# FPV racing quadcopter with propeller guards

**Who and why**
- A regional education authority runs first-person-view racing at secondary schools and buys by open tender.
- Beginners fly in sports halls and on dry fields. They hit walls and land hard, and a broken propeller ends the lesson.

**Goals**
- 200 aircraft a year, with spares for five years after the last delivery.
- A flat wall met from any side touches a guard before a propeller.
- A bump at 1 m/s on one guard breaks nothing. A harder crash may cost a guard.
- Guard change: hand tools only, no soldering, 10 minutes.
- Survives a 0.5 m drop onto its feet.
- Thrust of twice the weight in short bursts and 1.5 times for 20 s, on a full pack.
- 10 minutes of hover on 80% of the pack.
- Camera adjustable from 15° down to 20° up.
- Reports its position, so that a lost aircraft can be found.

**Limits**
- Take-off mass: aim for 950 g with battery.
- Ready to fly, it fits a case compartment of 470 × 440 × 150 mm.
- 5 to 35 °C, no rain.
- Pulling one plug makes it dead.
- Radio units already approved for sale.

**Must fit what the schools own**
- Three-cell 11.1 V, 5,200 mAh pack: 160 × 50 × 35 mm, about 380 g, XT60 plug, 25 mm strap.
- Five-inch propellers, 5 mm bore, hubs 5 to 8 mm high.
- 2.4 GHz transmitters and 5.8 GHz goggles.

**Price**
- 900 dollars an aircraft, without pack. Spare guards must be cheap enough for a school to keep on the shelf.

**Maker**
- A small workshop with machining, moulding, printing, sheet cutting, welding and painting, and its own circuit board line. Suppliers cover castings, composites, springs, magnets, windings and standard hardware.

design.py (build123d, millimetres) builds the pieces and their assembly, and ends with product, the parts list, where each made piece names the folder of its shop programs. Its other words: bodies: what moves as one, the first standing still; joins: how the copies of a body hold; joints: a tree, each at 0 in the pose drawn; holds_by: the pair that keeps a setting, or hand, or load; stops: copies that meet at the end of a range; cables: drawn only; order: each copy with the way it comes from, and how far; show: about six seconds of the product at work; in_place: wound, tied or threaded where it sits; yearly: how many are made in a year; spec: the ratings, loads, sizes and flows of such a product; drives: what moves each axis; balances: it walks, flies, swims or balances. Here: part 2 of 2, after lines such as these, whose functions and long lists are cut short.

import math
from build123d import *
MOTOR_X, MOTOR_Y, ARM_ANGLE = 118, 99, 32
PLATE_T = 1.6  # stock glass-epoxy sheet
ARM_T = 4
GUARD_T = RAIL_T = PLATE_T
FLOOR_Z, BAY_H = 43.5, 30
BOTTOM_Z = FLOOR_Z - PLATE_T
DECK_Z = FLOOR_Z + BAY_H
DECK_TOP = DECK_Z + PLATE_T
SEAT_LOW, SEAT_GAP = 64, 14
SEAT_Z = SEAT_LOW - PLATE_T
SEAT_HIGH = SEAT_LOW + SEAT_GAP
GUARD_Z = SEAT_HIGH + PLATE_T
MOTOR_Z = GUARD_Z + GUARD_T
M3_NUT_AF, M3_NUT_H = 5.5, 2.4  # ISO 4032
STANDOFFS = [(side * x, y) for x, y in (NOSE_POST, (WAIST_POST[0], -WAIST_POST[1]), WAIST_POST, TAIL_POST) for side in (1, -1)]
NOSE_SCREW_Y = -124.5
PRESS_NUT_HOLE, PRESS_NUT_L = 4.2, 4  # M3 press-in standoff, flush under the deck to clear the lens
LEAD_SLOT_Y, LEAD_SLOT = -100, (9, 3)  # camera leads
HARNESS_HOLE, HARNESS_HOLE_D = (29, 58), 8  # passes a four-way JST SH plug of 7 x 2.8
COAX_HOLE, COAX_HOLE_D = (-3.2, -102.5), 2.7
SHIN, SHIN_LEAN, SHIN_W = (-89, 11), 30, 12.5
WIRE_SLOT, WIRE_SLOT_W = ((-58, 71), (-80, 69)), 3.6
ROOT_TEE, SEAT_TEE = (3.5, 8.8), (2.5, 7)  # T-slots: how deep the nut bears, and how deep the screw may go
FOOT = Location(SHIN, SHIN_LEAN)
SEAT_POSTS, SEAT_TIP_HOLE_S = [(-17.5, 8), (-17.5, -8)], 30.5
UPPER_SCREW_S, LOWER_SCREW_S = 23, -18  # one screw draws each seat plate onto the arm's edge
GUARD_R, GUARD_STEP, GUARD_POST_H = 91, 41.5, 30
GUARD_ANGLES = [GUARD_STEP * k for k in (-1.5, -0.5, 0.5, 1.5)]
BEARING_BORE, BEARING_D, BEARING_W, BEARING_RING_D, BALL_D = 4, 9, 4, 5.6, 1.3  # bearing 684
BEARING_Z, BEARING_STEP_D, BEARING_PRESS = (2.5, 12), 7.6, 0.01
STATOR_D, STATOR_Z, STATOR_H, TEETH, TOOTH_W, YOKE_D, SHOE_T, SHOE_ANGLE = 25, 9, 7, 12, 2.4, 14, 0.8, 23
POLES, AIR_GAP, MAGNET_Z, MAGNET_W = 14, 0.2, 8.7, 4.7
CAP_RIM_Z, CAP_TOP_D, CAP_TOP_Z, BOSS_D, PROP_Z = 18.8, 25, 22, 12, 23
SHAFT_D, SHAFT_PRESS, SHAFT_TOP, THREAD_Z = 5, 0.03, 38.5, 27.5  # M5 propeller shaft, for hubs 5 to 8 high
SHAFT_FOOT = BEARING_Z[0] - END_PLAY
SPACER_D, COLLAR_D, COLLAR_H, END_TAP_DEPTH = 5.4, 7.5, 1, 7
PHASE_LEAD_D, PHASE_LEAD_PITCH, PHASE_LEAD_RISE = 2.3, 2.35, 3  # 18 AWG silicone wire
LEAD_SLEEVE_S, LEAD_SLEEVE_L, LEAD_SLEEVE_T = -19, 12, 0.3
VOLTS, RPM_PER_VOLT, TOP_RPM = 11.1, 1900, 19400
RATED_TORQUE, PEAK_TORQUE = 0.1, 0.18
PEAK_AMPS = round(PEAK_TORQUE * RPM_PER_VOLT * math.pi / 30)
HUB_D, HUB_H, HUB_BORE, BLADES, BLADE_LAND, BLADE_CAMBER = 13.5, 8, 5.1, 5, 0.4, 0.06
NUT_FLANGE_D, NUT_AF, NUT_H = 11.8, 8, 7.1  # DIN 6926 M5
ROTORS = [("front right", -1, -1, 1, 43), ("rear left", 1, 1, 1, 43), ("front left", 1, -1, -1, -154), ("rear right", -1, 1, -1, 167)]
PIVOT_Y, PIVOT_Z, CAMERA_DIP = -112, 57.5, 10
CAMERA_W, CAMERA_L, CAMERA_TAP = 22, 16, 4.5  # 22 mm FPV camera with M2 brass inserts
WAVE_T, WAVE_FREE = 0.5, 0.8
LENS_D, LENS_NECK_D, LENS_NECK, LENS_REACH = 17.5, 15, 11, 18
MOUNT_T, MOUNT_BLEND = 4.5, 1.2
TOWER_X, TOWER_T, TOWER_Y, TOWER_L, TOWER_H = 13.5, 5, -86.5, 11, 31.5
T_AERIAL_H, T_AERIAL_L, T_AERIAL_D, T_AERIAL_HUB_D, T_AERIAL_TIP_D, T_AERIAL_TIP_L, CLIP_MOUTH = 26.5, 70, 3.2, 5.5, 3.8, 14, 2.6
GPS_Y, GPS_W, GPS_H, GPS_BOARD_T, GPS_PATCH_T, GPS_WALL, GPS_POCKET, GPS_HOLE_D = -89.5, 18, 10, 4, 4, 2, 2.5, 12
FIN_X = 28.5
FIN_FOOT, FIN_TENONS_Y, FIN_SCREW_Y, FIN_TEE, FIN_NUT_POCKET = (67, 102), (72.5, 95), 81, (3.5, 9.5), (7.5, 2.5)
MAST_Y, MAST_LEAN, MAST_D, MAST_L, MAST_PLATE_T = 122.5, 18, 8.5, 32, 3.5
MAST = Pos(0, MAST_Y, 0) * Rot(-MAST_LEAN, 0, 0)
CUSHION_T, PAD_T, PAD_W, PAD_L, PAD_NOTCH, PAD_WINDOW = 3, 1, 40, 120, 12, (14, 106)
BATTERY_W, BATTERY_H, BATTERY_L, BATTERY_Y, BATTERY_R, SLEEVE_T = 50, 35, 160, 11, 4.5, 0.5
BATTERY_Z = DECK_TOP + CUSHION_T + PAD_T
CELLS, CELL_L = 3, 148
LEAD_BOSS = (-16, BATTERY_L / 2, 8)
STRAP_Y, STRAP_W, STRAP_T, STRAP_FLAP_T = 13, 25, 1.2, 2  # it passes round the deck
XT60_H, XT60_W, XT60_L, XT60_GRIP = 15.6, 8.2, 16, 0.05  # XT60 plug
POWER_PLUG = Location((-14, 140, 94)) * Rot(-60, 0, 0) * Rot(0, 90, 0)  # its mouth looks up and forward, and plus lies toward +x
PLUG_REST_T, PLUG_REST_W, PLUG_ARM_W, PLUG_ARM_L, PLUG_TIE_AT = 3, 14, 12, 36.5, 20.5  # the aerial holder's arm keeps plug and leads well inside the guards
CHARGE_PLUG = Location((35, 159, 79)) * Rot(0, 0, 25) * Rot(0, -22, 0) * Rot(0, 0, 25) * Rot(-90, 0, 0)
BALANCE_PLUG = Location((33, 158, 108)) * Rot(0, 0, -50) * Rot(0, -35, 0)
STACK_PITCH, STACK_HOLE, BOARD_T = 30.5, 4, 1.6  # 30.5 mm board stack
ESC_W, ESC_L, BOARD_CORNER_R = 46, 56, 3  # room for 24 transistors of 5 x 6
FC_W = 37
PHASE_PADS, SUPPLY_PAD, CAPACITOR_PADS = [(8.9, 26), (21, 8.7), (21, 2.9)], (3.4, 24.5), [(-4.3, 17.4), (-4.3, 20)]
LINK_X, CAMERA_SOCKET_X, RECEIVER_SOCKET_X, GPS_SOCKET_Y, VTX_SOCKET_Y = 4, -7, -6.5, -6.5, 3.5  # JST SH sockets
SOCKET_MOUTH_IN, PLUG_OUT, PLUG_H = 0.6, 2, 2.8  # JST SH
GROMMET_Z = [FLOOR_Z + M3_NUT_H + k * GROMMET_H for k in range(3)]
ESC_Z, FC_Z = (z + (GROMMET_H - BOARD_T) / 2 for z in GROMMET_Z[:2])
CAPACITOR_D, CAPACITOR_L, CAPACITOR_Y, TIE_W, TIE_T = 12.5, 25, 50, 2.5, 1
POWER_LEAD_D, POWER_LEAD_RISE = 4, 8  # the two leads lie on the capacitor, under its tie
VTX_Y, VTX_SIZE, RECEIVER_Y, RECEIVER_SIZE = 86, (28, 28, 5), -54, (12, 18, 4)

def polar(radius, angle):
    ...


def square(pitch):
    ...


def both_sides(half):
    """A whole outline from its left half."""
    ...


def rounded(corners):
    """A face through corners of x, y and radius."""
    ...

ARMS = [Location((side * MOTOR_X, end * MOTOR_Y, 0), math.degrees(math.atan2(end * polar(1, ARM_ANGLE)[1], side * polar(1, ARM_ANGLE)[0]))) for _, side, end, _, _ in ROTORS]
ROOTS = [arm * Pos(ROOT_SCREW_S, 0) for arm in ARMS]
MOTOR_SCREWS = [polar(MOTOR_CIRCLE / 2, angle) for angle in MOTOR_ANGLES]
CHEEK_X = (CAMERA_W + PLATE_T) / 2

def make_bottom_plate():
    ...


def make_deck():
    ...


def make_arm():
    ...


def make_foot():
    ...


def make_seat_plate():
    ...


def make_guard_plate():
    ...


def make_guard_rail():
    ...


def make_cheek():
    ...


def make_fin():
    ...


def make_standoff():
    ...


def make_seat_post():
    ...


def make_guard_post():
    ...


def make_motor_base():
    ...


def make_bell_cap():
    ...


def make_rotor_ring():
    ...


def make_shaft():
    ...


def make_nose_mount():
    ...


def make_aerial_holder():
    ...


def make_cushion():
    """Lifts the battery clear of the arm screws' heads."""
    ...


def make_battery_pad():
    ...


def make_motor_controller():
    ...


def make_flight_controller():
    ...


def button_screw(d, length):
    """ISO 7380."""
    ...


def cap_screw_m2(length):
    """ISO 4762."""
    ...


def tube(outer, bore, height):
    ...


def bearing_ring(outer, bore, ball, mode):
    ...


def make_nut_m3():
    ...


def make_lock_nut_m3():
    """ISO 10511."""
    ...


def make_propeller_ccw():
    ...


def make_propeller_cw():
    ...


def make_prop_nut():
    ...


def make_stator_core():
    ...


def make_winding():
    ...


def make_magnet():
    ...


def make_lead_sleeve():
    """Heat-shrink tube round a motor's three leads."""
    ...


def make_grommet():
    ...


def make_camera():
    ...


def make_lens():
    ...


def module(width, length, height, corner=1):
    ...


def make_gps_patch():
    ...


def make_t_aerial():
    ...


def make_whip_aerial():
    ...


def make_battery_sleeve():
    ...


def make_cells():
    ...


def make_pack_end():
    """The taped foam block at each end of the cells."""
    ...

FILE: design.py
def make_strap():
    half, top = BATTERY_W / 2, BATTERY_Z + BATTERY_H - DECK_Z

    def loop(out):
        return rounded(both_sides([(half + out, -out, 0.5 + out), (half + out, top + out, BATTERY_R + out)]))

    with BuildPart() as strap:
        with BuildSketch(Plane.XZ):
            add(loop(STRAP_T + STRAP_FLAP_T))
            with Locations((-half, top)):
                Rectangle(2 * BATTERY_W - 6, BATTERY_H, mode=Mode.INTERSECT)
        extrude(amount=STRAP_W / 2, both=True)
        with BuildSketch():
            with Locations((-half, 0)):
                RectangleRounded(2 * BATTERY_W - 8, STRAP_W, 8)
        extrude(amount=2 * top, mode=Mode.INTERSECT)
        with BuildSketch(Plane.XZ):
            add(loop(STRAP_T))
        extrude(amount=STRAP_W / 2, both=True)
        with BuildSketch(Plane.XZ):
            add(loop(0))
        extrude(amount=STRAP_W, both=True, mode=Mode.SUBTRACT)
    return strap.part


def xt60_section(inset, at):
    """XT60: plus lies at the square end, toward +z, and minus at the bevelled one."""
    w, h, nose = XT60_W / 2 - inset, XT60_H / 2 - inset, 2.5 - inset / 2
    with BuildSketch(Plane.XZ.offset(-at)) as face:
        add(rounded(both_sides([(w - nose, -h, 0.5), (w, nose - h, 0.5), (w, h, 0.5)])))
    return face.sketch


def make_xt60_socket():
    """The battery's half: its leads enter at y = 0."""
    with BuildPart() as plug:
        extrude(xt60_section(0, 0), amount=XT60_L / 2, dir=(0, 1, 0))
        extrude(xt60_section(1, 0), amount=XT60_L, dir=(0, 1, 0))
    return plug.part


def make_xt60_shell():
    with BuildPart() as plug:
        extrude(xt60_section(0, XT60_L / 2), amount=XT60_L, dir=(0, 1, 0))
        extrude(xt60_section(1 + XT60_GRIP, 0), amount=XT60_L, dir=(0, 1, 0), mode=Mode.SUBTRACT)
        with Locations(*[(side * XT60_W / 2, XT60_L, 0) for side in (1, -1)]):
            Box(0.8, XT60_L - 4, 3, mode=Mode.SUBTRACT)
    return plug.part


def make_plug_cap():
    with BuildPart() as cap:
        loft([xt60_section(-1, XT60_L / 2), xt60_section(-1, XT60_L), xt60_section(0.6, XT60_L + 10)], ruled=True)
        extrude(xt60_section(1 + XT60_GRIP, 0), amount=XT60_L, dir=(0, 1, 0), mode=Mode.SUBTRACT)
    return cap.part


def make_balance_plug():
    """JST XH, four ways."""
    with BuildPart() as plug:
        Box(12.3, 8, 5.7, align=(Align.CENTER, Align.MIN, Align.CENTER))
        with Locations((3.75, 0, 2.85), (-3.75, 0, 2.85)):
            Box(1, 7, 1.6, align=(Align.CENTER, Align.MIN, Align.CENTER))
        Box(13, 1.2, 6.4, align=(Align.CENTER, Align.MIN, Align.CENTER))
    return plug.part


def make_signal_plug(ways):
    """JST SH."""
    with BuildPart() as plug:
        Box(ways + 1, PLUG_OUT, PLUG_H, align=(Align.CENTER, Align.MIN, Align.CENTER))  # only what stands out of the socket
        with Locations((0, PLUG_OUT, 0)):
            Box(ways + 3, 0.8, PLUG_H / 2, align=(Align.CENTER, Align.MAX, Align.CENTER))
    return plug.part


def make_capacitor():
    with BuildPart() as can:
        Cylinder(CAPACITOR_D / 2, CAPACITOR_L, rotation=(90, 0, 0))
        fillet(can.edges().filter_by(GeomType.CIRCLE), 0.8)
    return can.part


def make_cable_tie():
    def loop(out):
        return rounded(both_sides([(CAPACITOR_D / 2 + out, -CAPACITOR_D / 2 - PLATE_T - out, 0.3 + out), (CAPACITOR_D / 2 + out, POWER_LEAD_RISE + POWER_LEAD_D / 2 + out, CAPACITOR_D / 2 - POWER_LEAD_D / 2 + out)]))

    with BuildPart() as tie:
        with BuildSketch(Plane.XZ):
            add(loop(TIE_T))
            add(loop(0), mode=Mode.SUBTRACT)
        extrude(amount=TIE_W / 2, both=True)
    return tie.part


def make_plug_tie():
    """Holds the aircraft's half of the XT60 on its rest."""
    depth = XT60_W + PLUG_REST_T
    with BuildPart() as tie:
        with BuildSketch(Plane.XZ):
            with Locations((PLUG_REST_T / 2, 0)):
                RectangleRounded(depth + 2 * TIE_T, XT60_H + 2 * TIE_T, 0.5 + TIE_T)
                RectangleRounded(depth, XT60_H, 0.5, mode=Mode.SUBTRACT)
        extrude(amount=TIE_W / 2, both=True)
    return tie.part


# Places
FLIP = Rot(180, 0, 0)
ON_EDGE = Rot(90, 0, 0)
ALONG_BODY = Rot(0, 0, 90) * ON_EDGE
MOTORS = [arm * Pos(0, 0, MOTOR_Z) for arm in ARMS]
SPINNERS = [Location((side * MOTOR_X, end * MOTOR_Y, MOTOR_Z), blade) for _, side, end, _, blade in ROTORS]
GUARD_POSTS = [motor * Pos(*polar(GUARD_R, angle)) for motor in MOTORS for angle in GUARD_ANGLES]
SEAT_SPOTS = [arm * Pos(*spot) for arm in ARMS for spot in SEAT_POSTS]
# Where screws enter the arms' edges, each with +z into the arm and +y along it
ROOT_EDGES = [root * Pos(0, 0, z) * turn * Rot(0, 0, 90) for z, turn in ((FLOOR_Z, Rot()), (DECK_Z, FLIP)) for root in ROOTS]
SEAT_EDGES = [arm * Pos(s, 0, z) * turn * Rot(0, 0, 90) for s, z, turn in ((LOWER_SCREW_S, SEAT_LOW, Rot()), (UPPER_SCREW_S, SEAT_HIGH, FLIP)) for arm in ARMS]
CAMERA = Location((0, PIVOT_Y, PIVOT_Z), (CAMERA_DIP, 0, 0))
PIVOTS = [CAMERA * Pos(side * (CHEEK_X + PLATE_T / 2), 0, 0) * Rot(0, side * 90, 0) for side in (1, -1)]
BATTERY = Pos(0, BATTERY_Y, BATTERY_Z + BATTERY_H / 2)
CAPACITOR = Pos(0, CAPACITOR_Y, FLOOR_Z + CAPACITOR_D / 2)

# The sockets' mouths, each with +y the way that its plug comes out
ESC_TOP, FC_MOUTH, OVER_FC, UNDER_FC = ESC_Z + BOARD_T, FC_W / 2 - SOCKET_MOUTH_IN, FC_Z + BOARD_T + 1.5, FC_Z - 1.5
LINK_PLUGS = [Location((0, SOCKET_MOUTH_IN - ESC_L / 2, ESC_TOP + 1.5), 180), Location((LINK_X, -FC_MOUTH, OVER_FC), 180)]
CAMERA_PLUG, RECEIVER_PLUG = Location((CAMERA_SOCKET_X, -FC_MOUTH, OVER_FC), 180), Location((RECEIVER_SOCKET_X, -FC_MOUTH, UNDER_FC), 180)
GPS_PLUG, VTX_PLUG = Location((-FC_MOUTH, GPS_SOCKET_Y, UNDER_FC), 90), Location((FC_MOUTH, VTX_SOCKET_Y, OVER_FC), -90)
SIGNAL_PLUGS = {"Link plug-1": LINK_PLUGS[0], "Link plug-2": LINK_PLUGS[1], "Camera plug-1": CAMERA_PLUG, "Signal plug-1": RECEIVER_PLUG, "Signal plug-2": GPS_PLUG, "Signal plug-3": VTX_PLUG}

if __name__ == "__main__":
    arm, foot, seat, cheek, fin = make_arm(), make_foot(), make_seat_plate(), make_cheek(), make_fin()
    guard, rail, guard_post, seat_post, standoff = make_guard_plate(), make_guard_rail(), make_guard_post(), make_seat_post(), make_standoff()
    base, cap, ring, shaft, magnet, core, winding = make_motor_base(), make_bell_cap(), make_rotor_ring(), make_shaft(), make_magnet(), make_stator_core(), make_winding()
    inner_ring, outer_ring = bearing_ring(BEARING_RING_D, BEARING_BORE, BALL_D + 0.06, Mode.SUBTRACT), bearing_ring(BEARING_D, BEARING_RING_D + 0.4, BALL_D, Mode.ADD)
    ccw, cw, prop_nut, washer = make_propeller_ccw(), make_propeller_cw(), make_prop_nut(), tube(5, 2.2, 0.3)
    m2x6, m25x6, wave_washer = cap_screw_m2(6), button_screw(2.5, 6), tube(5, 2.2, WAVE_FREE)
    m3x6, m3x8, m3x10, m3x12, m3x25 = (button_screw(3, length) for length in (6, 8, 10, 12, 25))
    stack_lock, link_plug, signal_plug = make_lock_nut_m3(), make_signal_plug(8), make_signal_plug(4)
    nut, sleeve, grommet, pack_end, socket = make_nut_m3(), make_lead_sleeve(), make_grommet(), make_pack_end(), make_xt60_socket()
    assembly = Compound(children=[
        Location((0, 0, BOTTOM_Z)) * make_bottom_plate(),  # Bottom plate-1
        Location((0, 0, DECK_Z)) * make_deck(),  # Deck-1
        *[Pos(x, y, FLOOR_Z) * standoff for x, y in STANDOFFS],  # Standoff
        *[Pos(x, y, BOTTOM_Z) * FLIP * m3x6 for x, y in STANDOFFS],  # Frame screw
        *[Pos(x, y, DECK_TOP) * m3x6 for x, y in STANDOFFS[2:6]],  # Frame screw
        *[Pos(x, y, DECK_TOP + MOUNT_T) * m3x12 for x, y in STANDOFFS[:2]],  # Mount screw
        *[Pos(x, y, DECK_TOP + MAST_PLATE_T) * m3x10 for x, y in STANDOFFS[-2:]],  # Tail screw
        *[place * Pos(0, ARM_T / 2, 0) * ON_EDGE * arm for place in ARMS],  # Arm
        *[place * ON_EDGE * FOOT * foot for place in ARMS],  # Foot
        *[edge * Pos(0, 0, ROOT_TEE[0]) * nut for edge in ROOT_EDGES],  # Arm nut
        *[edge * Pos(0, 0, -PLATE_T) * FLIP * m3x8 for edge in ROOT_EDGES],  # Arm screw
        *[edge * Pos(0, 0, SEAT_TEE[0]) * nut for edge in SEAT_EDGES],  # Seat nut
        *[edge * Pos(0, 0, -PLATE_T) * FLIP * m3x8 for edge in SEAT_EDGES],  # Seat clamp screw
        *[place * Pos(0, 0, SEAT_Z) * seat for place in ARMS],  # Seat plate
        *[place * Pos(0, 0, GUARD_Z) * FLIP * seat for place in ARMS],  # Seat plate
        *[spot * Pos(0, 0, SEAT_LOW) * seat_post for spot in SEAT_SPOTS],  # Seat post
        *[spot * Pos(0, 0, SEAT_Z) * FLIP * m3x6 for spot in SEAT_SPOTS],  # Seat screw
        *[spot * Pos(0, 0, GUARD_Z) * m3x6 for spot in SEAT_SPOTS],  # Seat screw
        *[place * Pos(0, 0, GUARD_Z) * guard for place in ARMS],  # Guard plate
        *[motor * Pos(0, 0, GUARD_POST_H) * rail for motor in MOTORS],  # Guard rail
        *[spot * guard_post for spot in GUARD_POSTS],  # Guard post
        *[spot * Pos(0, 0, -GUARD_T) * FLIP * m25x6 for spot in GUARD_POSTS],  # Guard screw
        *[spot * Pos(0, 0, GUARD_POST_H + RAIL_T) * m25x6 for spot in GUARD_POSTS],  # Guard screw
        *[motor * base for motor in MOTORS],  # Motor base
        *[place * Pos(x, y, SEAT_HIGH) * FLIP * m3x8 for place in ARMS for x, y in MOTOR_SCREWS],  # Motor screw
        *[motor * Pos(0, 0, STATOR_Z) * core for motor in MOTORS],  # Stator
        *[motor * Pos(0, 0, STATOR_Z) * winding for motor in MOTORS],  # Winding
        *[motor * Pos(LEAD_SLEEVE_S, 0, PHASE_LEAD_RISE) * sleeve for motor in MOTORS],  # Lead sleeve
        *[motor * Pos(0, 0, z) * outer_ring for z in BEARING_Z for motor in MOTORS],  # Bearing outer ring
        *[motor * Pos(0, 0, z) * inner_ring for z in BEARING_Z for motor in MOTORS],  # Bearing inner ring
        *[spinner * shaft for spinner in SPINNERS],  # Shaft
        *[spinner * cap for spinner in SPINNERS],  # Bell cap
        *[spinner * ring for spinner in SPINNERS],  # Rotor ring
        *[spinner * Rot(0, 0, 360 * k / POLES) * magnet for spinner in SPINNERS for k in range(0, POLES, 2)],  # Magnet
        *[spinner * Rot(0, 0, 360 * k / POLES) * magnet for spinner in SPINNERS for k in range(1, POLES, 2)],  # South magnet
        *[spinner * Pos(0, 0, SHAFT_FOOT) * FLIP * washer for spinner in SPINNERS],  # Shaft washer
        *[spinner * Pos(0, 0, SHAFT_FOOT - 0.3) * FLIP * m2x6 for spinner in SPINNERS],  # Shaft screw
        *[spinner * Pos(0, 0, PROP_Z) * ccw for spinner in SPINNERS[:2]],  # Propeller CCW
        *[spinner * Pos(0, 0, PROP_Z) * cw for spinner in SPINNERS[2:]],  # Propeller CW

        *[spinner * Pos(0, 0, PROP_Z + HUB_H) * prop_nut for spinner in SPINNERS[:2]],  # Bright prop nut
        *[spinner * Pos(0, 0, PROP_Z + HUB_H) * prop_nut for spinner in SPINNERS[2:]],  # Black prop nut
        *[Pos(side * CHEEK_X - PLATE_T / 2, 0, 0) * ALONG_BODY * cheek for side in (1, -1)],  # Cheek
        CAMERA * make_camera(),  # Camera-1
        CAMERA * make_lens(),  # Lens-1
        *[pivot * wave_washer for pivot in PIVOTS],  # Wave washer
        *[pivot * Pos(0, 0, WAVE_T) * m2x6 for pivot in PIVOTS],  # Camera screw
        Location((0, 0, DECK_TOP)) * make_nose_mount(),  # Nose mount-1
        Location((0, NOSE_SCREW_Y, DECK_Z)) * tube(PRESS_NUT_HOLE, 3, PRESS_NUT_L),  # Press nut-1
        Location((0, NOSE_SCREW_Y, DECK_TOP + MOUNT_T)) * m3x6,  # Nose screw-1
        Location((0, GPS_Y, DECK_TOP + GPS_H)) * module(GPS_W, GPS_W, GPS_BOARD_T),  # GPS board-1
        Location((0, GPS_Y, DECK_TOP + GPS_H + GPS_BOARD_T)) * make_gps_patch(),  # GPS patch-1
        Location((0, TOWER_Y, DECK_TOP + T_AERIAL_H)) * make_t_aerial(),  # Receiver aerial-1
        *[Pos(side * FIN_X - PLATE_T / 2, 0, 0) * ALONG_BODY * fin for side in (1, -1)],  # Fin
        *[Pos(side * FIN_X, FIN_SCREW_Y, DECK_TOP + FIN_TEE[0]) * nut for side in (1, -1)],  # Fin nut
        *[Pos(side * FIN_X, FIN_SCREW_Y, DECK_Z) * FLIP * m3x8 for side in (1, -1)],  # Fin screw
        Location((0, 0, DECK_TOP)) * make_aerial_holder(),  # Aerial holder-1
        Location((0, 0, DECK_TOP)) * MAST * make_whip_aerial(),  # Video aerial-1
        *[Pos(x, y, BOTTOM_Z) * FLIP * m3x25 for x, y in square(STACK_PITCH)],  # Stack screw
        *[Pos(x, y, FLOOR_Z) * nut for x, y in square(STACK_PITCH)],  # Stack nut
        *[Pos(x, y, z) * grommet for z in GROMMET_Z[:2] for x, y in square(STACK_PITCH)],  # Grommet
        *[Pos(x, y, GROMMET_Z[2]) * stack_lock for x, y in square(STACK_PITCH)],  # Lock nut
        Location((0, 0, ESC_Z)) * make_motor_controller(),  # Motor controller-1
        Location((0, 0, FC_Z)) * make_flight_controller(),  # Flight controller-1
        *[place * link_plug for place in LINK_PLUGS],  # Link plug
        CAMERA_PLUG * make_signal_plug(3),  # Camera plug-1
        *[place * signal_plug for place in (RECEIVER_PLUG, GPS_PLUG, VTX_PLUG)],  # Signal plug
        CAPACITOR * make_capacitor(),  # Capacitor-1
        CAPACITOR * make_cable_tie(),  # Cable tie-1
        Location((0, VTX_Y, FLOOR_Z)) * module(*VTX_SIZE),  # Video transmitter-1
        Location((0, RECEIVER_Y, FLOOR_Z)) * module(*RECEIVER_SIZE),  # Receiver-1
        Location((0, BATTERY_Y, DECK_TOP)) * make_cushion(),  # Cushion-1
        Location((0, BATTERY_Y, DECK_TOP + CUSHION_T)) * make_battery_pad(),  # Battery pad-1
        BATTERY * make_battery_sleeve(),  # Battery sleeve-1
        BATTERY * make_cells(),  # Battery cells-1
        *[BATTERY * Rot(0, 0, turn) * Pos(0, -CELL_L / 2, 0) * pack_end for turn in (0, 180)],  # Battery end
        Location((0, STRAP_Y, DECK_Z)) * make_strap(),  # Strap-1
        POWER_PLUG * socket,  # Battery plug-1
        POWER_PLUG * make_xt60_shell(),  # Power plug-1
        POWER_PLUG * Pos(0, PLUG_TIE_AT, 0) * make_plug_tie(),  # Plug tie-1
        CHARGE_PLUG * socket,  # Charge plug-1
        CHARGE_PLUG * make_plug_cap(),  # Plug cap-1
        BALANCE_PLUG * make_balance_plug(),  # Balance plug-1
    ])

# Materials and pieces
CARBON = {"material": "FR4", "finish": "#232427 plastic"}
GLASS = {"material": "FR4", "finish": "#2b2d31 plastic"}  # woven glass-epoxy laminate with no copper, coated black
RED_PRINT = {"material": "PA12", "finish": "#d8231b plastic"}
POST = {"material": "aluminium 6061-T6", "finish": "#1c1c1e anodised"}
PROPELLER = "five-blade propeller 5 x 4.5 inch for an M5 shaft, balanced"
SMOKED = {"material": "PC", "finish": "#9a9289 plastic", "grams": 6}
MAGNET = {"material": "neodymium", "finish": "nickel", "grams": 0.41}
BLACK = "blackened steel"
STATOR = f"wound stator 2507, 12 teeth, for a frameless brushless motor, {RPM_PER_VOLT} rpm/V, {VOLTS} V {PEAK_AMPS} A"
PACK = "LiPo battery 3S 11.1 V 5200 mAh 35C"
FPV_CAMERA = "FPV camera 22 mm, 5 V 1 W"
GPS = "GPS module 18 x 18 with patch aerial, 5 V 0.2 W"


def tapped(d, pitch, start, end):
    return {"male": False, "d": d, "pitch": pitch, "from": start, "to": end}


PROP_NUT = {"bought": "flanged nylon-insert lock nut DIN 6926 M5", "material": "aluminium", "grams": 0.8, "threads": [tapped(5, 0.8, [0, 0, 0], [0, 0, NUT_H])]}

PIECES = {
    "Bottom plate": {"folder": "bottom_plate", **CARBON},
    "Deck": {"folder": "deck", **CARBON},
    "Arm": {"folder": "arm", "material": "aluminium 7075-T6", "finish": "#232427 anodised"},
    "Seat plate": {"folder": "seat_plate", **CARBON},
    "Cheek": {"folder": "cheek", **CARBON},
    "Fin": {"folder": "fin", **CARBON},
    "Guard plate": {"folder": "guard_plate", **GLASS},
    "Guard rail": {"folder": "guard_rail", **GLASS},
    "Standoff": {"folder": "standoff", **POST},
    "Seat post": {"folder": "seat_post", **POST},
    "Guard post": {"folder": "guard_post", **POST},
    "Motor base": {"folder": "motor_base", "material": "aluminium 7075-T6", "finish": "#c5262c anodised"},
    "Bell cap": {"folder": "bell_cap", "material": "aluminium 7075-T6", "finish": "#17181a anodised"},
    "Rotor ring": {"folder": "rotor_ring", "material": "mild steel S235", "finish": BLACK},
    "Shaft": {"folder": "shaft", "material": "stainless steel 420", "finish": "stainless steel", "threads": [{"male": True, "d": SHAFT_D, "pitch": 0.8, "from": [0, 0, THREAD_Z], "to": [0, 0, SHAFT_TOP]}, tapped(2, 0.4, [0, 0, SHAFT_FOOT], [0, 0, SHAFT_FOOT + END_TAP_DEPTH])]},
    "Foot": {"folder": "foot", "material": "TPU", "finish": "#d8231b plastic"},
    "Nose mount": {"folder": "nose_mount", **RED_PRINT},
    "Aerial holder": {"folder": "aerial_holder", **RED_PRINT},
    "Cushion": {"folder": "cushion", "material": "foam", "finish": "black foam"},
    "Battery pad": {"folder": "battery_pad", "material": "rubber", "finish": "black rubber"},
    "Motor controller": {"folder": "motor_controller", "material": "FR4", "finish": "black plastic"},
    "Flight controller": {"folder": "flight_controller", "material": "FR4", "finish": "black plastic"},
    "Frame screw": {"bought": "ISO7380 M3x6", "finish": "steel"},
    "Seat screw": {"bought": "ISO7380 M3x6", "finish": "steel"},
    "Seat clamp screw": {"bought": "ISO7380 M3x8", "finish": "steel"},
    "Motor screw": {"bought": "ISO7380 M3x8", "finish": BLACK},
    "Nose screw": {"bought": "ISO7380 M3x6", "finish": "steel"},
    "Tail screw": {"bought": "ISO7380 M3x10", "finish": "steel"},
    "Fin screw": {"bought": "ISO7380 M3x8", "finish": "steel"},
    "Mount screw": {"bought": "ISO7380 M3x12", "finish": "steel"},
    "Arm screw": {"bought": "ISO7380 M3x8", "finish": "steel"},
    "Stack screw": {"bought": "ISO7380 M3x25", "finish": BLACK},
    "Guard screw": {"bought": "ISO7380 M2.5x6", "finish": BLACK},
    "Shaft screw": {"bought": "ISO4762 M2x6", "finish": "steel"},
    "Camera screw": {"bought": "ISO4762 M2x6", "finish": "steel"},
    "Wave washer": {"bought": "light wave spring 2.2 x 5, 0.8 free, 50 N/mm", "material": "spring steel", "finish": BLACK, "grams": 0.02, "flexible": True},
    "Shaft washer": {"bought": "ISO7089 M2"},
    "Stack nut": {"bought": "ISO4032 M3"},
    "Press nut": {"bought": "STANDOFF M3x4"},  # the broaching kind, for laminate
    "Lock nut": {"bought": "ISO10511 M3"},
    "Arm nut": {"bought": "ISO4032 M3", "finish": BLACK},
    "Seat nut": {"bought": "ISO4032 M3", "finish": BLACK},
    "Fin nut": {"bought": "nylon hexagon nut M3", "material": "PA6", "finish": "white plastic", "grams": 0.05, "threads": [tapped(3, 0.5, [0, 0, 0], [0, 0, M3_NUT_H])]},  # no metal beside the battery's pouch
    "Propeller CCW": {"bought": f"{PROPELLER}, anticlockwise", **SMOKED},
    "Propeller CW": {"bought": f"{PROPELLER}, clockwise", **SMOKED},
    "Bright prop nut": {**PROP_NUT, "finish": "chrome"},
    "Black prop nut": {**PROP_NUT, "finish": "#17181a paint"},
    "Bearing inner ring": {"bought": "BEARING 684"},
    "Bearing outer ring": {"bought": "BEARING 684"},
    "Stator": {"bought": STATOR, "material": "steel", "finish": "dark grey paint", "grams": 9.5},
    "Winding": {"bought": STATOR, "material": "copper", "finish": "copper", "grams": 8},
    "Magnet": {"bought": "arc magnet N50H 4.7 x 1.5 x 7.7, north face inward", **MAGNET},
    "South magnet": {"bought": "arc magnet N50H 4.7 x 1.5 x 7.7, south face inward", **MAGNET},
    "Lead sleeve": {"bought": "heat-shrink tube 6.4 x 12", "material": "PVC", "finish": "black rubber", "grams": 0.1, "flexible": True},
    "Grommet": {"bought": "silicone grommet M3 for a 4 mm hole", "material": "silicone", "finish": "#6a3fc4 rubber", "grams": 0.15},
    "Camera": {"bought": FPV_CAMERA, "material": "ABS", "finish": "#d8321f plastic", "grams": 8, "threads": [tapped(2, 0.4, [side * CAMERA_W / 2, 0, 0], [side * (CAMERA_W / 2 - CAMERA_TAP), 0, 0]) for side in (1, -1)]},
    "Lens": {"bought": FPV_CAMERA, "material": "glass", "finish": "black plastic", "grams": 4},
    "GPS board": {"bought": GPS, "material": "FR4", "finish": "#6b4a32 plastic", "grams": 2},
    "GPS patch": {"bought": GPS, "material": "ceramic", "finish": "#e6e0d6 plastic", "grams": 5},
    "Receiver": {"bought": "radio control receiver 2.4 GHz, 5 V 0.5 W", "material": "FR4", "finish": "black plastic", "grams": 1.5},
    "Receiver aerial": {"bought": "T dipole aerial 2.4 GHz, sleeved", "material": "TPE", "finish": "black rubber", "grams": 2},
    "Video transmitter": {"bought": "video transmitter 5.8 GHz 400 mW, 7 to 26 V 3 W", "material": "aluminium", "finish": "dark grey paint", "grams": 7},
    "Video aerial": {"bought": "sleeve dipole aerial 5.8 GHz", "material": "TPE", "finish": "black rubber", "grams": 2},
    "Capacitor": {"bought": "electrolytic capacitor 1000 uF 35 V, 12.5 x 25", "material": "aluminium", "finish": "black plastic", "grams": 4.5},
    "Cable tie": {"bought": "cable tie 2.5 x 100", "material": "PA6", "finish": "black plastic", "grams": 0.2, "flexible": True},
    "Plug tie": {"bought": "cable tie 2.5 x 100", "material": "PA6", "finish": "black plastic", "grams": 0.2, "flexible": True},
    "Battery sleeve": {"bought": PACK, "material": "PVC", "finish": "#f7a81b plastic", "grams": 16},
    "Battery cells": {"bought": PACK, "material": "aluminium", "finish": "aluminium", "grams": 345},
    "Battery end": {"bought": PACK, "material": "foam", "finish": "#b9a5a0 plastic", "grams": 3},
    "Strap": {"bought": "hook-and-loop strap 25 x 250", "material": "fabric", "finish": "black fabric", "grams": 6},
    "Battery plug": {"bought": "XT60 plug, female", "material": "PA6", "finish": "#f2d21b plastic", "grams": 3.5},
    "Charge plug": {"bought": "XT60 plug, female", "material": "PA6", "finish": "#f2c01b plastic", "grams": 3.5},
    "Power plug": {"bought": "XT60 connector, male", "material": "PA6", "finish": "#f2d21b plastic", "grams": 3.5},
    "Plug cap": {"bought": "XT60 dust cap", "material": "TPE", "finish": "#e5352f rubber", "grams": 1.5},
    "Balance plug": {"bought": "JST XH plug, 4 ways", "material": "PA6", "finish": "white plastic", "grams": 0.5},
    **{name: {"bought": f"JST SH plug, {ways} ways", "material": "PA6", "finish": "white plastic", "grams": 0.1} for name, ways in (("Link plug", 8), ("Camera plug", 3), ("Signal plug", 4))},
}

ABOVE, BELOW, FORWARD, BACKWARD = [0, 0, 1], [0, 0, -1], [0, -1, 0], [0, 1, 0]
FOUR = (1, 2, 3, 4)


def copies(name, count, batch=1):
    """The names of so many copies: the first such batch, or a later one."""
    return [f"{name}-{(batch - 1) * count + k + 1}" for k in range(count)]


def put(names, way, travel):
    return {"put": [names] if isinstance(names, str) else names, "from": way, "travel": travel}


def spot(place, x, y, z):
    return [round(v, 2) for v in (place * Pos(x, y, z)).position]


def way(place, x, y, z):
    return [round(v, 4) for v in (place * Pos(x, y, z)).position - place.position]


def plug_in(*names):
    return [put(name, way(SIGNAL_PLUGS[name], 0, 1, 0), 4) for name in names]


def propeller(k):
    return f"Propeller CCW-{k}" if k < 3 else f"Propeller CW-{k - 2}"


def lock_nut(k):
    return f"Bright prop nut-{k}" if k < 3 else f"Black prop nut-{k - 2}"


def magnets(k):
    return copies("Magnet", POLES // 2, k) + copies("South magnet", POLES // 2, k)


def drive_steps(k):
    """Builds one motor, screws it to its guard and upper seat plate, and all that to its arm. The bell is balanced to G2.5 with a dab of compound in its skirt"""
    return [
        {"group": f"bell {k}", "steps": [
            {"put": [f"Bell cap-{k}"]}, put(f"Shaft-{k}", BELOW, 25), put(f"Rotor ring-{k}", BELOW, 20), put(magnets(k), BELOW, 20)]},
        {"group": f"motor {k}", "steps": [
            {"put": [f"Motor base-{k}"]}, put([f"Bearing outer ring-{k}", f"Bearing inner ring-{k}"], BELOW, 10), put([f"Bearing outer ring-{k + 4}", f"Bearing inner ring-{k + 4}"], ABOVE, 10),
            put([f"Stator-{k}", f"Winding-{k}"], ABOVE, 15), put(f"@bell {k}", ABOVE, 25), put(f"Shaft washer-{k}", BELOW, 6), put(f"Shaft screw-{k}", BELOW, 12)]},
        {"group": f"guard {k}", "steps": [
            {"put": [f"Guard plate-{k}"]}, put(copies("Guard post", 4, k), ABOVE, 10), put(copies("Guard screw", 4, k), BELOW, 10),
            put(f"Guard rail-{k}", ABOVE, 10), put(copies("Guard screw", 4, k + 4), ABOVE, 10)]},
        {"group": f"drive {k}", "steps": [
            {"put": [f"Seat plate-{k + 4}"]}, put(f"@guard {k}", ABOVE, 10), put(f"@motor {k}", ABOVE, 10), put(copies("Motor screw", 4, k), BELOW, 12)]},
        {"group": f"seat {k}", "steps": [
            {"put": [f"Seat plate-{k}"]}, put(copies("Seat post", 2, k), ABOVE, 10), put(copies("Seat screw", 2, k), BELOW, 12)]},
        put(f"@seat {k}", BELOW, 25), put(f"Seat clamp screw-{k}", BELOW, 12),
        put(f"@drive {k}", ABOVE, 20), put([*copies("Seat screw", 2, k + 4), f"Seat clamp screw-{k + 4}"], ABOVE, 12), put(f"Lead sleeve-{k}", way(ARMS[k - 1], -1, 0, 0), 15),
        put(f"Foot-{k}", way(ARMS[k - 1], polar(1, SHIN_LEAN - 90)[0], 0, polar(1, SHIN_LEAN - 90)[1]), 25),
    ]


def lead(d, finish, points, first="frame", leaves=None, arrives=None):
    """A cable through points, the first of which may lie on another body, with the directions in which it leaves and arrives."""
    chords = [(Vector(b) - Vector(a)).normalized() for a, b in zip(points, points[1:])]
    ways = [Vector(leaves or chords[0]), *[a + b for a, b in zip(chords, chords[1:])], Vector(arrives or chords[-1])]
    return {"d": d, "finish": finish, "through": [["frame" if k else first, [round(v, 2) for v in p], [round(v, 3) for v in w.normalized()]] for k, (p, w) in enumerate(zip(points, ways))]}


def phase_lead(k, j):
    """From the winding, out between two lugs, through its sleeve, over the arm, through the slot and the root window, to its pad on the motor controller."""
    _, side, end, _, _ = ROTORS[k]
    inner, lane, level, cross = -side * end, -side * end * (1 - j) * PHASE_LEAD_PITCH, ESC_TOP + 2 + 2.5 * j, -74.5 + 5 * j
    slot_z = WIRE_SLOT[0][1] + (cross - WIRE_SLOT[0][0]) * (WIRE_SLOT[1][1] - WIRE_SLOT[0][1]) / (WIRE_SLOT[1][0] - WIRE_SLOT[0][0])
    in_sleeve = [(LEAD_SLEEVE_S - along, lane, MOTOR_Z + PHASE_LEAD_RISE) for along in (-1, LEAD_SLEEVE_L / 3, 2 * LEAD_SLEEVE_L / 3, LEAD_SLEEVE_L + 1)]
    along_arm = [(-9.5, lane, MOTOR_Z + 6.4), (-13, lane, MOTOR_Z + 4.5), *in_sleeve, (-50 + 2 * j, inner * (7.5 - 2 * j), 86.5 - 2 * j),
                 (cross + 8, inner * (7.5 - j / 2), slot_z + 2.5), (cross, 0, slot_z), (cross - 8, -inner * (5 + 1.8 * j), slot_z - 2), (-97, -inner * (5 + 2.5 * j), level + 3), (-107, 0, level)]
    x, y = PHASE_PADS[j]
    to_pad = [(23, 33, level), (15, 28, level)] if x < y else [(22.8, 33, level), (18.6 + 2.6 * j, y + 10, ESC_TOP + 2 + j)]
    return lead(PHASE_LEAD_D, "black rubber", [spot(ARMS[k], *p) for p in along_arm] + [(side * x, end * y, z) for x, y, z in to_pad + [(x, y, ESC_TOP + 0.5)]])


def power_leads(pole, finish):
    """Plus (1) or minus (-1): pack to plug, plug to motor controller, pack to charging plug, capacitor to motor controller."""
    pin, back, boss, tied = 3.6 * pole, BATTERY_Y + BATTERY_L / 2, spot(BATTERY, *LEAD_BOSS), spot(CAPACITOR, pole * POWER_LEAD_D / 2, 0, POWER_LEAD_RISE)
    loop = [spot(POWER_PLUG, POWER_LOOP_R - x, 1.5 * XT60_L + y, pin + aside) for aside, (x, y) in zip((0, 1.5, 4), (polar(POWER_LOOP_R, angle) for angle in (0, 60, 120)))]
    hole = CAPACITOR_PADS[pole < 0]
    return [
        lead(5, finish, [(boss[0], boss[1] + 8, boss[2] + 2.6 * pole), (1.5 * pole - 15.5, 115, 105.3 + 2.5 * pole), (2.8 * pole - 14.5, 131.6 + 0.8 * pole, 102.4 + 1.4 * pole), spot(POWER_PLUG, 0, 0, pin)], arrives=way(POWER_PLUG, 0, 1, 0)),
        lead(POWER_LEAD_D, finish, [*loop, (2.2 * pole - 7, 115, 57), (tied[0] - 0.5, 66, tied[2]), tied, (tied[0], 36, tied[2] - 0.2), (SUPPLY_PAD[0] * pole, SUPPLY_PAD[1], ESC_TOP + 1)], leaves=way(POWER_PLUG, 0, 1, 0)),
        lead(3.5, finish, [(13 - 2.5 * pole, back, 88), (13 - 2.2 * pole, 120, 89), (17 - 2 * pole, 141 + pole, 93), (28 - 1.8 * pole, 154 + 1.6 * pole, 90.5), spot(CHARGE_PLUG, 0, 0, pin)]),
        lead(1, finish, [spot(CAPACITOR, 2.5 * pole, -CAPACITOR_L / 2, 0), (hole[0] / 2 + pole, 29, ESC_Z - 2.5), (hole[0] + 1 + pole, hole[1] + 3, ESC_Z - 2.2), (*hole, ESC_Z - 0.2)]),
    ]


def core(plug, ways, j, out=0):
    """Where a core leaves its plug, or so much further out."""
    return spot(plug, j - (ways - 1) / 2, PLUG_OUT + out, 0)


POWER_LOOP_R = 16
LENS_SWING = [math.degrees(math.asin(room / math.hypot(LENS_REACH, LENS_D / 2)) - math.atan2(LENS_D / 2, LENS_REACH)) for room in (PIVOT_Z - FLOOR_Z, DECK_Z - PIVOT_Z)]  # the plates end the tilt, 18 degrees down and 27 up
TILT = [round(CAMERA_DIP - LENS_SWING[0], 1), round(CAMERA_DIP + LENS_SWING[1], 1)]
CORES = ("black rubber", "#e5352f rubber", "#e3d23a rubber", "white rubber")
THRUST = 11  # newtons a rotor at the most


def spin(degrees):
    return {name: degrees for name, *_ in ROTORS}


product = {
    "name": "FPV quadcopter with propeller guards",
    "yearly": 200,
    "pieces": PIECES,
    "balances": True,
    "bodies": {
        "frame": ["Bottom plate-1"],
        **{f"{name} rotor": [f"Shaft-{k}", f"Bell cap-{k}", f"Rotor ring-{k}", *magnets(k), f"Bearing inner ring-{k}", f"Bearing inner ring-{k + 4}",
                             f"Shaft washer-{k}", f"Shaft screw-{k}", propeller(k), lock_nut(k)] for k, (name, *_) in zip(FOUR, ROTORS)},
        "camera": ["Camera-1", "Lens-1", *copies("Camera screw", 2), *copies("Wave washer", 2)],
    },
    # Every screw that ends in metal is set in thread lock; only those that turn with the rotors are listed, as glue
    "joins": [
        *[join for k in FOUR for join in (
            [f"Stator-{k}", f"Motor base-{k}", "glue"], [f"Shaft-{k}", f"Bell cap-{k}", "press"], [f"Shaft screw-{k}", f"Shaft-{k}", "glue"],
            [f"Rotor ring-{k}", f"Bell cap-{k}", "press"],  # pressed wet with retaining compound
            [f"Foot-{k}", f"Arm-{k}", "press"],  # stretched over the leg's two barbs
            *[[magnet, f"Rotor ring-{k}", "glue"] for magnet in magnets(k)],
            *[[f"{nut}-{n}", f"Arm-{k}", "glue"] for nut in ("Arm nut", "Seat nut") for n in (k, k + 4)],  # a drop keeps each nut in its pocket while its screw is out
            *[[f"Bearing outer ring-{n}", f"Motor base-{k}", "press"] for n in (k, k + 4)])],
        *[[f"Fin nut-{n}", f"Fin-{n}", "glue"] for n in (1, 2)],
        ["Press nut-1", "Deck-1", "press"], ["Cushion-1", "Deck-1", "glue"], ["Battery pad-1", "Cushion-1", "glue"],
        ["Receiver aerial-1", "Nose mount-1", "snap"], ["Video aerial-1", "Aerial holder-1", "press"], ["Plug cap-1", "Charge plug-1", "press"],
        ["GPS board-1", "Nose mount-1", "glue"], ["Receiver-1", "Bottom plate-1", "glue"], ["Video transmitter-1", "Bottom plate-1", "glue"],  # insulating double-sided tape
        ["Cable tie-1", "Capacitor-1", "tie"], ["Cable tie-1", "Bottom plate-1", "tie"],
        ["Plug tie-1", "Power plug-1", "tie"], ["Plug tie-1", "Aerial holder-1", "tie"],
        ["Strap-1", "Battery sleeve-1", "tie"], ["Strap-1", "Deck-1", "tie"],  # drawn tight by hand and closed by hook and loop
        ["Battery plug-1", "Power plug-1", "press"],  # held by its sprung pins, and pulled apart by hand
        *[[end, "Battery cells-1", "glue"] for end in copies("Battery end", 2)],  # taped inside the pack
    ],
    "joints": [
        *[{"name": name, "type": "hinge", "on": "frame", "moves": f"{name} rotor", "at": [side * MOTOR_X, end * MOTOR_Y, MOTOR_Z + STATOR_Z], "axis": [0, 0, sense]} for name, side, end, sense, _ in ROTORS],
        {"name": "camera tilt", "type": "hinge", "on": "frame", "moves": "camera", "at": [0, PIVOT_Y, PIVOT_Z], "axis": [-1, 0, 0], "range": TILT, "holds_by": ["Camera-1", "Cheek-1"]},
    ],
    "stops": [{"joint": "camera tilt", "at": TILT[0], "between": ["Lens-1", "Bottom plate-1"]}, {"joint": "camera tilt", "at": TILT[1], "between": ["Lens-1", "Press nut-1"]}],
    # Direct drive, 7 turns a tooth in delta, at 5 mN m an ampere: 20 A rated and 36 A peak. Full throttle on a full pack turns a light propeller at 19,400 rpm with 18 A and 7 N,
    # and a heavy one at 16,000 rpm with 31 A and 11 N; a hover takes 0.04 N m
    "drives": [{"joint": name, "by": [f"Stator-{k}", f"Rotor ring-{k}"], "rated": RATED_TORQUE, "peak": PEAK_TORQUE, "speed": TOP_RPM * 6, "brake": False} for k, (name, *_) in zip(FOUR, ROTORS)],
    # Rails
    #   VBAT 11.1 V: battery (182 A), XT60 pair, 12 AWG leads, motor controller J1, four shunts side by side, then the capacitor and a surge diode. It has no fuse, which would drop the aircraft.
    #     A hover draws 20 A, full throttle on all four 75 to 125 A, and all four at their peak 144 A, which the board is laid out for.
    # VBAT 11.1 V, 0.7 A: on through the eight-way cable to the flight controller. There a resettable fuse of 0.75 A feeds the video transmitter alone.
    #   3.3 V, 50 mA: the motor controller's own regulator, for its four processors and the current amplifier.
    #   5 V, 1 A: the flight controller's step-down converter, for camera, receiver and GPS. 3.3 V, 0.2 A from that or from USB, for processor, gyro, barometer, memory and overlay.
    # Loads
    #   Each motor: one gate driver and six transistors, three 18 AWG leads, soldered. No brake and no encoder: the idle phase gives the rotor's place.
    #   Flight controller J1: eight-way cable from the motor controller's J2, with VBAT, current signal and four throttle signals. J3: camera. J4: receiver. J5: GPS. J6: video transmitter. J2: USB-C, with a TVS array on its data lines and supply.
    #   Cores from pin 1. J4 and J5: black ground, red 5 V, yellow and white the serial pair. J6: yellow video, blue control, black ground, white VBAT.
    #   Stopping: the receiver's arming channel, or loss of its signal, cuts all four drives. The XT60 pair is the isolator.
    #   The pack has no protection board: the flight controller reads its voltage and current, and warns the pilot.
    "cables": [
        *[phase_lead(k, j) for k in range(4) for j in range(3)],
        *power_leads(1, "#e5352f rubber"), *power_leads(-1, "black rubber"),
        *[lead(1.6, "black rubber", [(13 + 1.7 * j, BATTERY_Y + BATTERY_L / 2, 99), (15 + 1.7 * j, 103, 102), (18 + 1.7 * j, 118, 109), (21 + 1.5 * j, 138, 111 + 0.6 * j), spot(BALANCE_PLUG, 2.5 * j - 3.75, -7, 0), spot(BALANCE_PLUG, 2.5 * j - 3.75, 0, 0)]) for j in range(4)],
        *[lead(0.8, CORES[j % 4], [core(LINK_PLUGS[0], 8, j), (4.5 - j, -34, FC_Z - 0.9), (5.5 - j, -29.5, OVER_FC), core(LINK_PLUGS[1], 8, j)], leaves=FORWARD, arrives=BACKWARD) for j in range(8)],
        *[lead(1, finish, [spot(CAMERA, j - 1, CAMERA_L / 2, -3), (j - 1, -99.5, 52), (1.5 * j - 1.5, LEAD_SLOT_Y, FLOOR_Z - 1), (3 + j, -108, 36), (7 + 1.5 * j, -120 + 1.5 * j, 34 - 0.5 * j), (12 + 1.5 * j, -117 + 2 * j, 29 - 0.8 * j),
                           (11 + j, -102 + 3 * j, 31 - j), (2 * j - 1, -82, 40), (j - 3, -68, 51), core(CAMERA_PLUG, 3, 2 - j, 14), core(CAMERA_PLUG, 3, 2 - j)], "camera")
          for j, finish in enumerate(("black rubber", "#8c1d24 rubber", "black rubber"))],
        *[lead(0.8, CORES[j], [(1.5 - j, GPS_Y, DECK_TOP + GPS_H), (1.5 - j, GPS_Y, DECK_Z), (1.5 - j, -80, 67), (-4 - j, -45, 65), (-9 - j, -27, 64), (-21 - j / 2, -21 - j, 62), (-25 - j, GPS_SOCKET_Y - 5 + j, FC_Z + 1),
                               core(GPS_PLUG, 4, j)], arrives=(1, 0.3, -0.3)) for j in range(4)],
        *[lead(0.8, CORES[j], [(1.5 - j, RECEIVER_Y + RECEIVER_SIZE[1] / 2, FLOOR_Z + 2), (-5 - j, -38, 49), core(RECEIVER_PLUG, 4, j, 9), core(RECEIVER_PLUG, 4, j)]) for j in range(4)],
        lead(1.2, "black rubber", [(0, TOWER_Y - 7, DECK_TOP + T_AERIAL_H), (-2, -101, 99.5), (COAX_HOLE[0], -104, 91), (*COAX_HOLE, DECK_TOP + MOUNT_T + 1), (*COAX_HOLE, DECK_Z + 0.5), (-4, -96, 68), (-6, -76, 52), (-3, RECEIVER_Y - RECEIVER_SIZE[1] / 2, FLOOR_Z + 2)]),
        *[lead(1.1, finish, [core(VTX_PLUG, 4, 3 - j), (26.5 + 0.3 * j, 7.5 + 0.5 * j, 64 - 1.2 * j), (27.3 + 1.1 * j, 18, 71), (26.6 + 1.1 * j, 27, 78.3), (26.3 + 1.1 * j, 41, 81), (26.8 + 1.1 * j, 53, 81.5), (HARNESS_HOLE[0] - 1.6 + 1.1 * j, HARNESS_HOLE[1], DECK_Z + 1),
                             (20 + j, 61, 62), (9 + j, 65, 49), (7 + j, VTX_Y - VTX_SIZE[1] / 2, FLOOR_Z + 2.5)]) for j, finish in enumerate(("#e3d23a rubber", "#39b3d6 rubber", "black rubber", "white rubber"))],
        lead(1.4, "black rubber", [spot(Pos(0, 0, DECK_TOP) * MAST, 0, 0, 4), spot(Pos(0, 0, DECK_TOP) * MAST, 0, 0, -5), (0, 113, 52), (0, VTX_Y + VTX_SIZE[1] / 2, FLOOR_Z + 2.5)]),
    ],

    "order": [
        {"put": ["Bottom plate-1"]},
        put(copies("Standoff", 8), ABOVE, 10), put(copies("Frame screw", 8), BELOW, 12),
        put(copies("Stack screw", 4), BELOW, 35), put(copies("Stack nut", 4), ABOVE, 32),
        # The power leads and the capacitor are soldered to the motor controller on the bench
        {"group": "motor controller", "steps": [{"put": ["Motor controller-1"]}, put("Capacitor-1", BACKWARD, 30), put(copies("Grommet", 4), ABOVE, 10)]},
        put("@motor controller", ABOVE, 40), {"put": ["Cable tie-1"], "in_place": "tied"},
        *[step for k in FOUR for step in (
            {"group": f"arm {k}", "steps": [{"put": [f"Arm-{k}"]}, put([f"{nut}-{n}" for nut in ("Arm nut", "Seat nut") for n in (k, k + 4)], way(ARMS[k - 1], 0, 1, 0), 10)]},
            put(f"@arm {k}", ABOVE, 40), put(f"Arm screw-{k}", BELOW, 16))],
        # Each motor's leads are threaded through its arm and soldered from above, while nothing covers the board
        *[step for k in FOUR for step in drive_steps(k)],
        put(["Video transmitter-1", "Receiver-1"], ABOVE, 40),
        {"group": "flight controller", "steps": [{"put": ["Flight controller-1"]}, put(copies("Grommet", 4, 2), ABOVE, 10)]},
        put("@flight controller", ABOVE, 35), put(copies("Lock nut", 4), ABOVE, 15), *plug_in("Link plug-1", "Link plug-2", "Signal plug-1"),
        {"group": "camera", "steps": [
            {"put": ["Camera-1", "Lens-1"]}, put("Cheek-1", [1, 0, 0], 10), put("Cheek-2", [-1, 0, 0], 10),
            *[put(f"{name}-{n}", [side, 0, 0], 10) for name in ("Wave washer", "Camera screw") for n, side in ((1, 1), (2, -1))]]},
        put("@camera", ABOVE, 40), *plug_in("Camera plug-1"),
        {"group": "deck", "steps": [
            {"put": ["Deck-1"]}, put("Press nut-1", BELOW, 6), put(copies("Fin", 2), ABOVE, 10), put("Fin nut-1", [1, 0, 0], 10), put("Fin nut-2", [-1, 0, 0], 10),
            put(copies("Fin screw", 2), BELOW, 14)]},
        put("@deck", ABOVE, 20), put(copies("Frame screw", 4, 3) + copies("Arm screw", 4, 2), ABOVE, 16),
        put("Cushion-1", ABOVE, 40), put("Battery pad-1", ABOVE, 40),
        put(["Nose mount-1", "Aerial holder-1"], ABOVE, 20), put(copies("Mount screw", 2) + copies("Tail screw", 2) + ["Nose screw-1"], ABOVE, 16),
        put(["GPS board-1", "GPS patch-1"], ABOVE, 30), put("Receiver aerial-1", ABOVE, 12), put("Video aerial-1", way(MAST, 0, 0, 1), 40),
        # The power plug, already on its leads, is laid on its rest and tied
        put("Power plug-1", way(POWER_PLUG, -1, 0, 0), 12), {"put": ["Plug tie-1"], "in_place": "tied"},
        # The plugs of the GPS and the video transmitter pass through the deck, and go in from the open sides of the bay
        *plug_in("Signal plug-2", "Signal plug-3"),
        put([propeller(k) for k in FOUR], ABOVE, 25), put([lock_nut(k) for k in FOUR], ABOVE, 12),
        put(["Battery sleeve-1", "Battery cells-1", *copies("Battery end", 2)], ABOVE, 45), {"put": ["Strap-1"], "in_place": "wound"},
        put(["Balance plug-1", "Charge plug-1"], BACKWARD, 30), put("Plug cap-1", way(CHARGE_PLUG, 0, 1, 0), 15), put("Battery plug-1", way(POWER_PLUG, 0, -1, 0), 9),
    ],
    "show": [
        {"move": {"camera tilt": 35}, "seconds": 1},
        {"move": spin(360), "seconds": 1.5, "steady": True},
        {"move": spin(1800), "seconds": 2, "steady": True},
        {"move": {name: 3240 + 360 * sense for name, _, _, sense, _ in ROTORS}, "seconds": 2, "steady": True},
    ],
    "spec": {
        "grams": 950,
        "volts": VOLTS,
        "loads": [{"on": propeller(k), "newtons": THRUST, "way": ABOVE, "at": spot(MOTORS[k - 1], 0, 0, PROP_Z + HUB_H / 2)} for k in FOUR],
    },
}
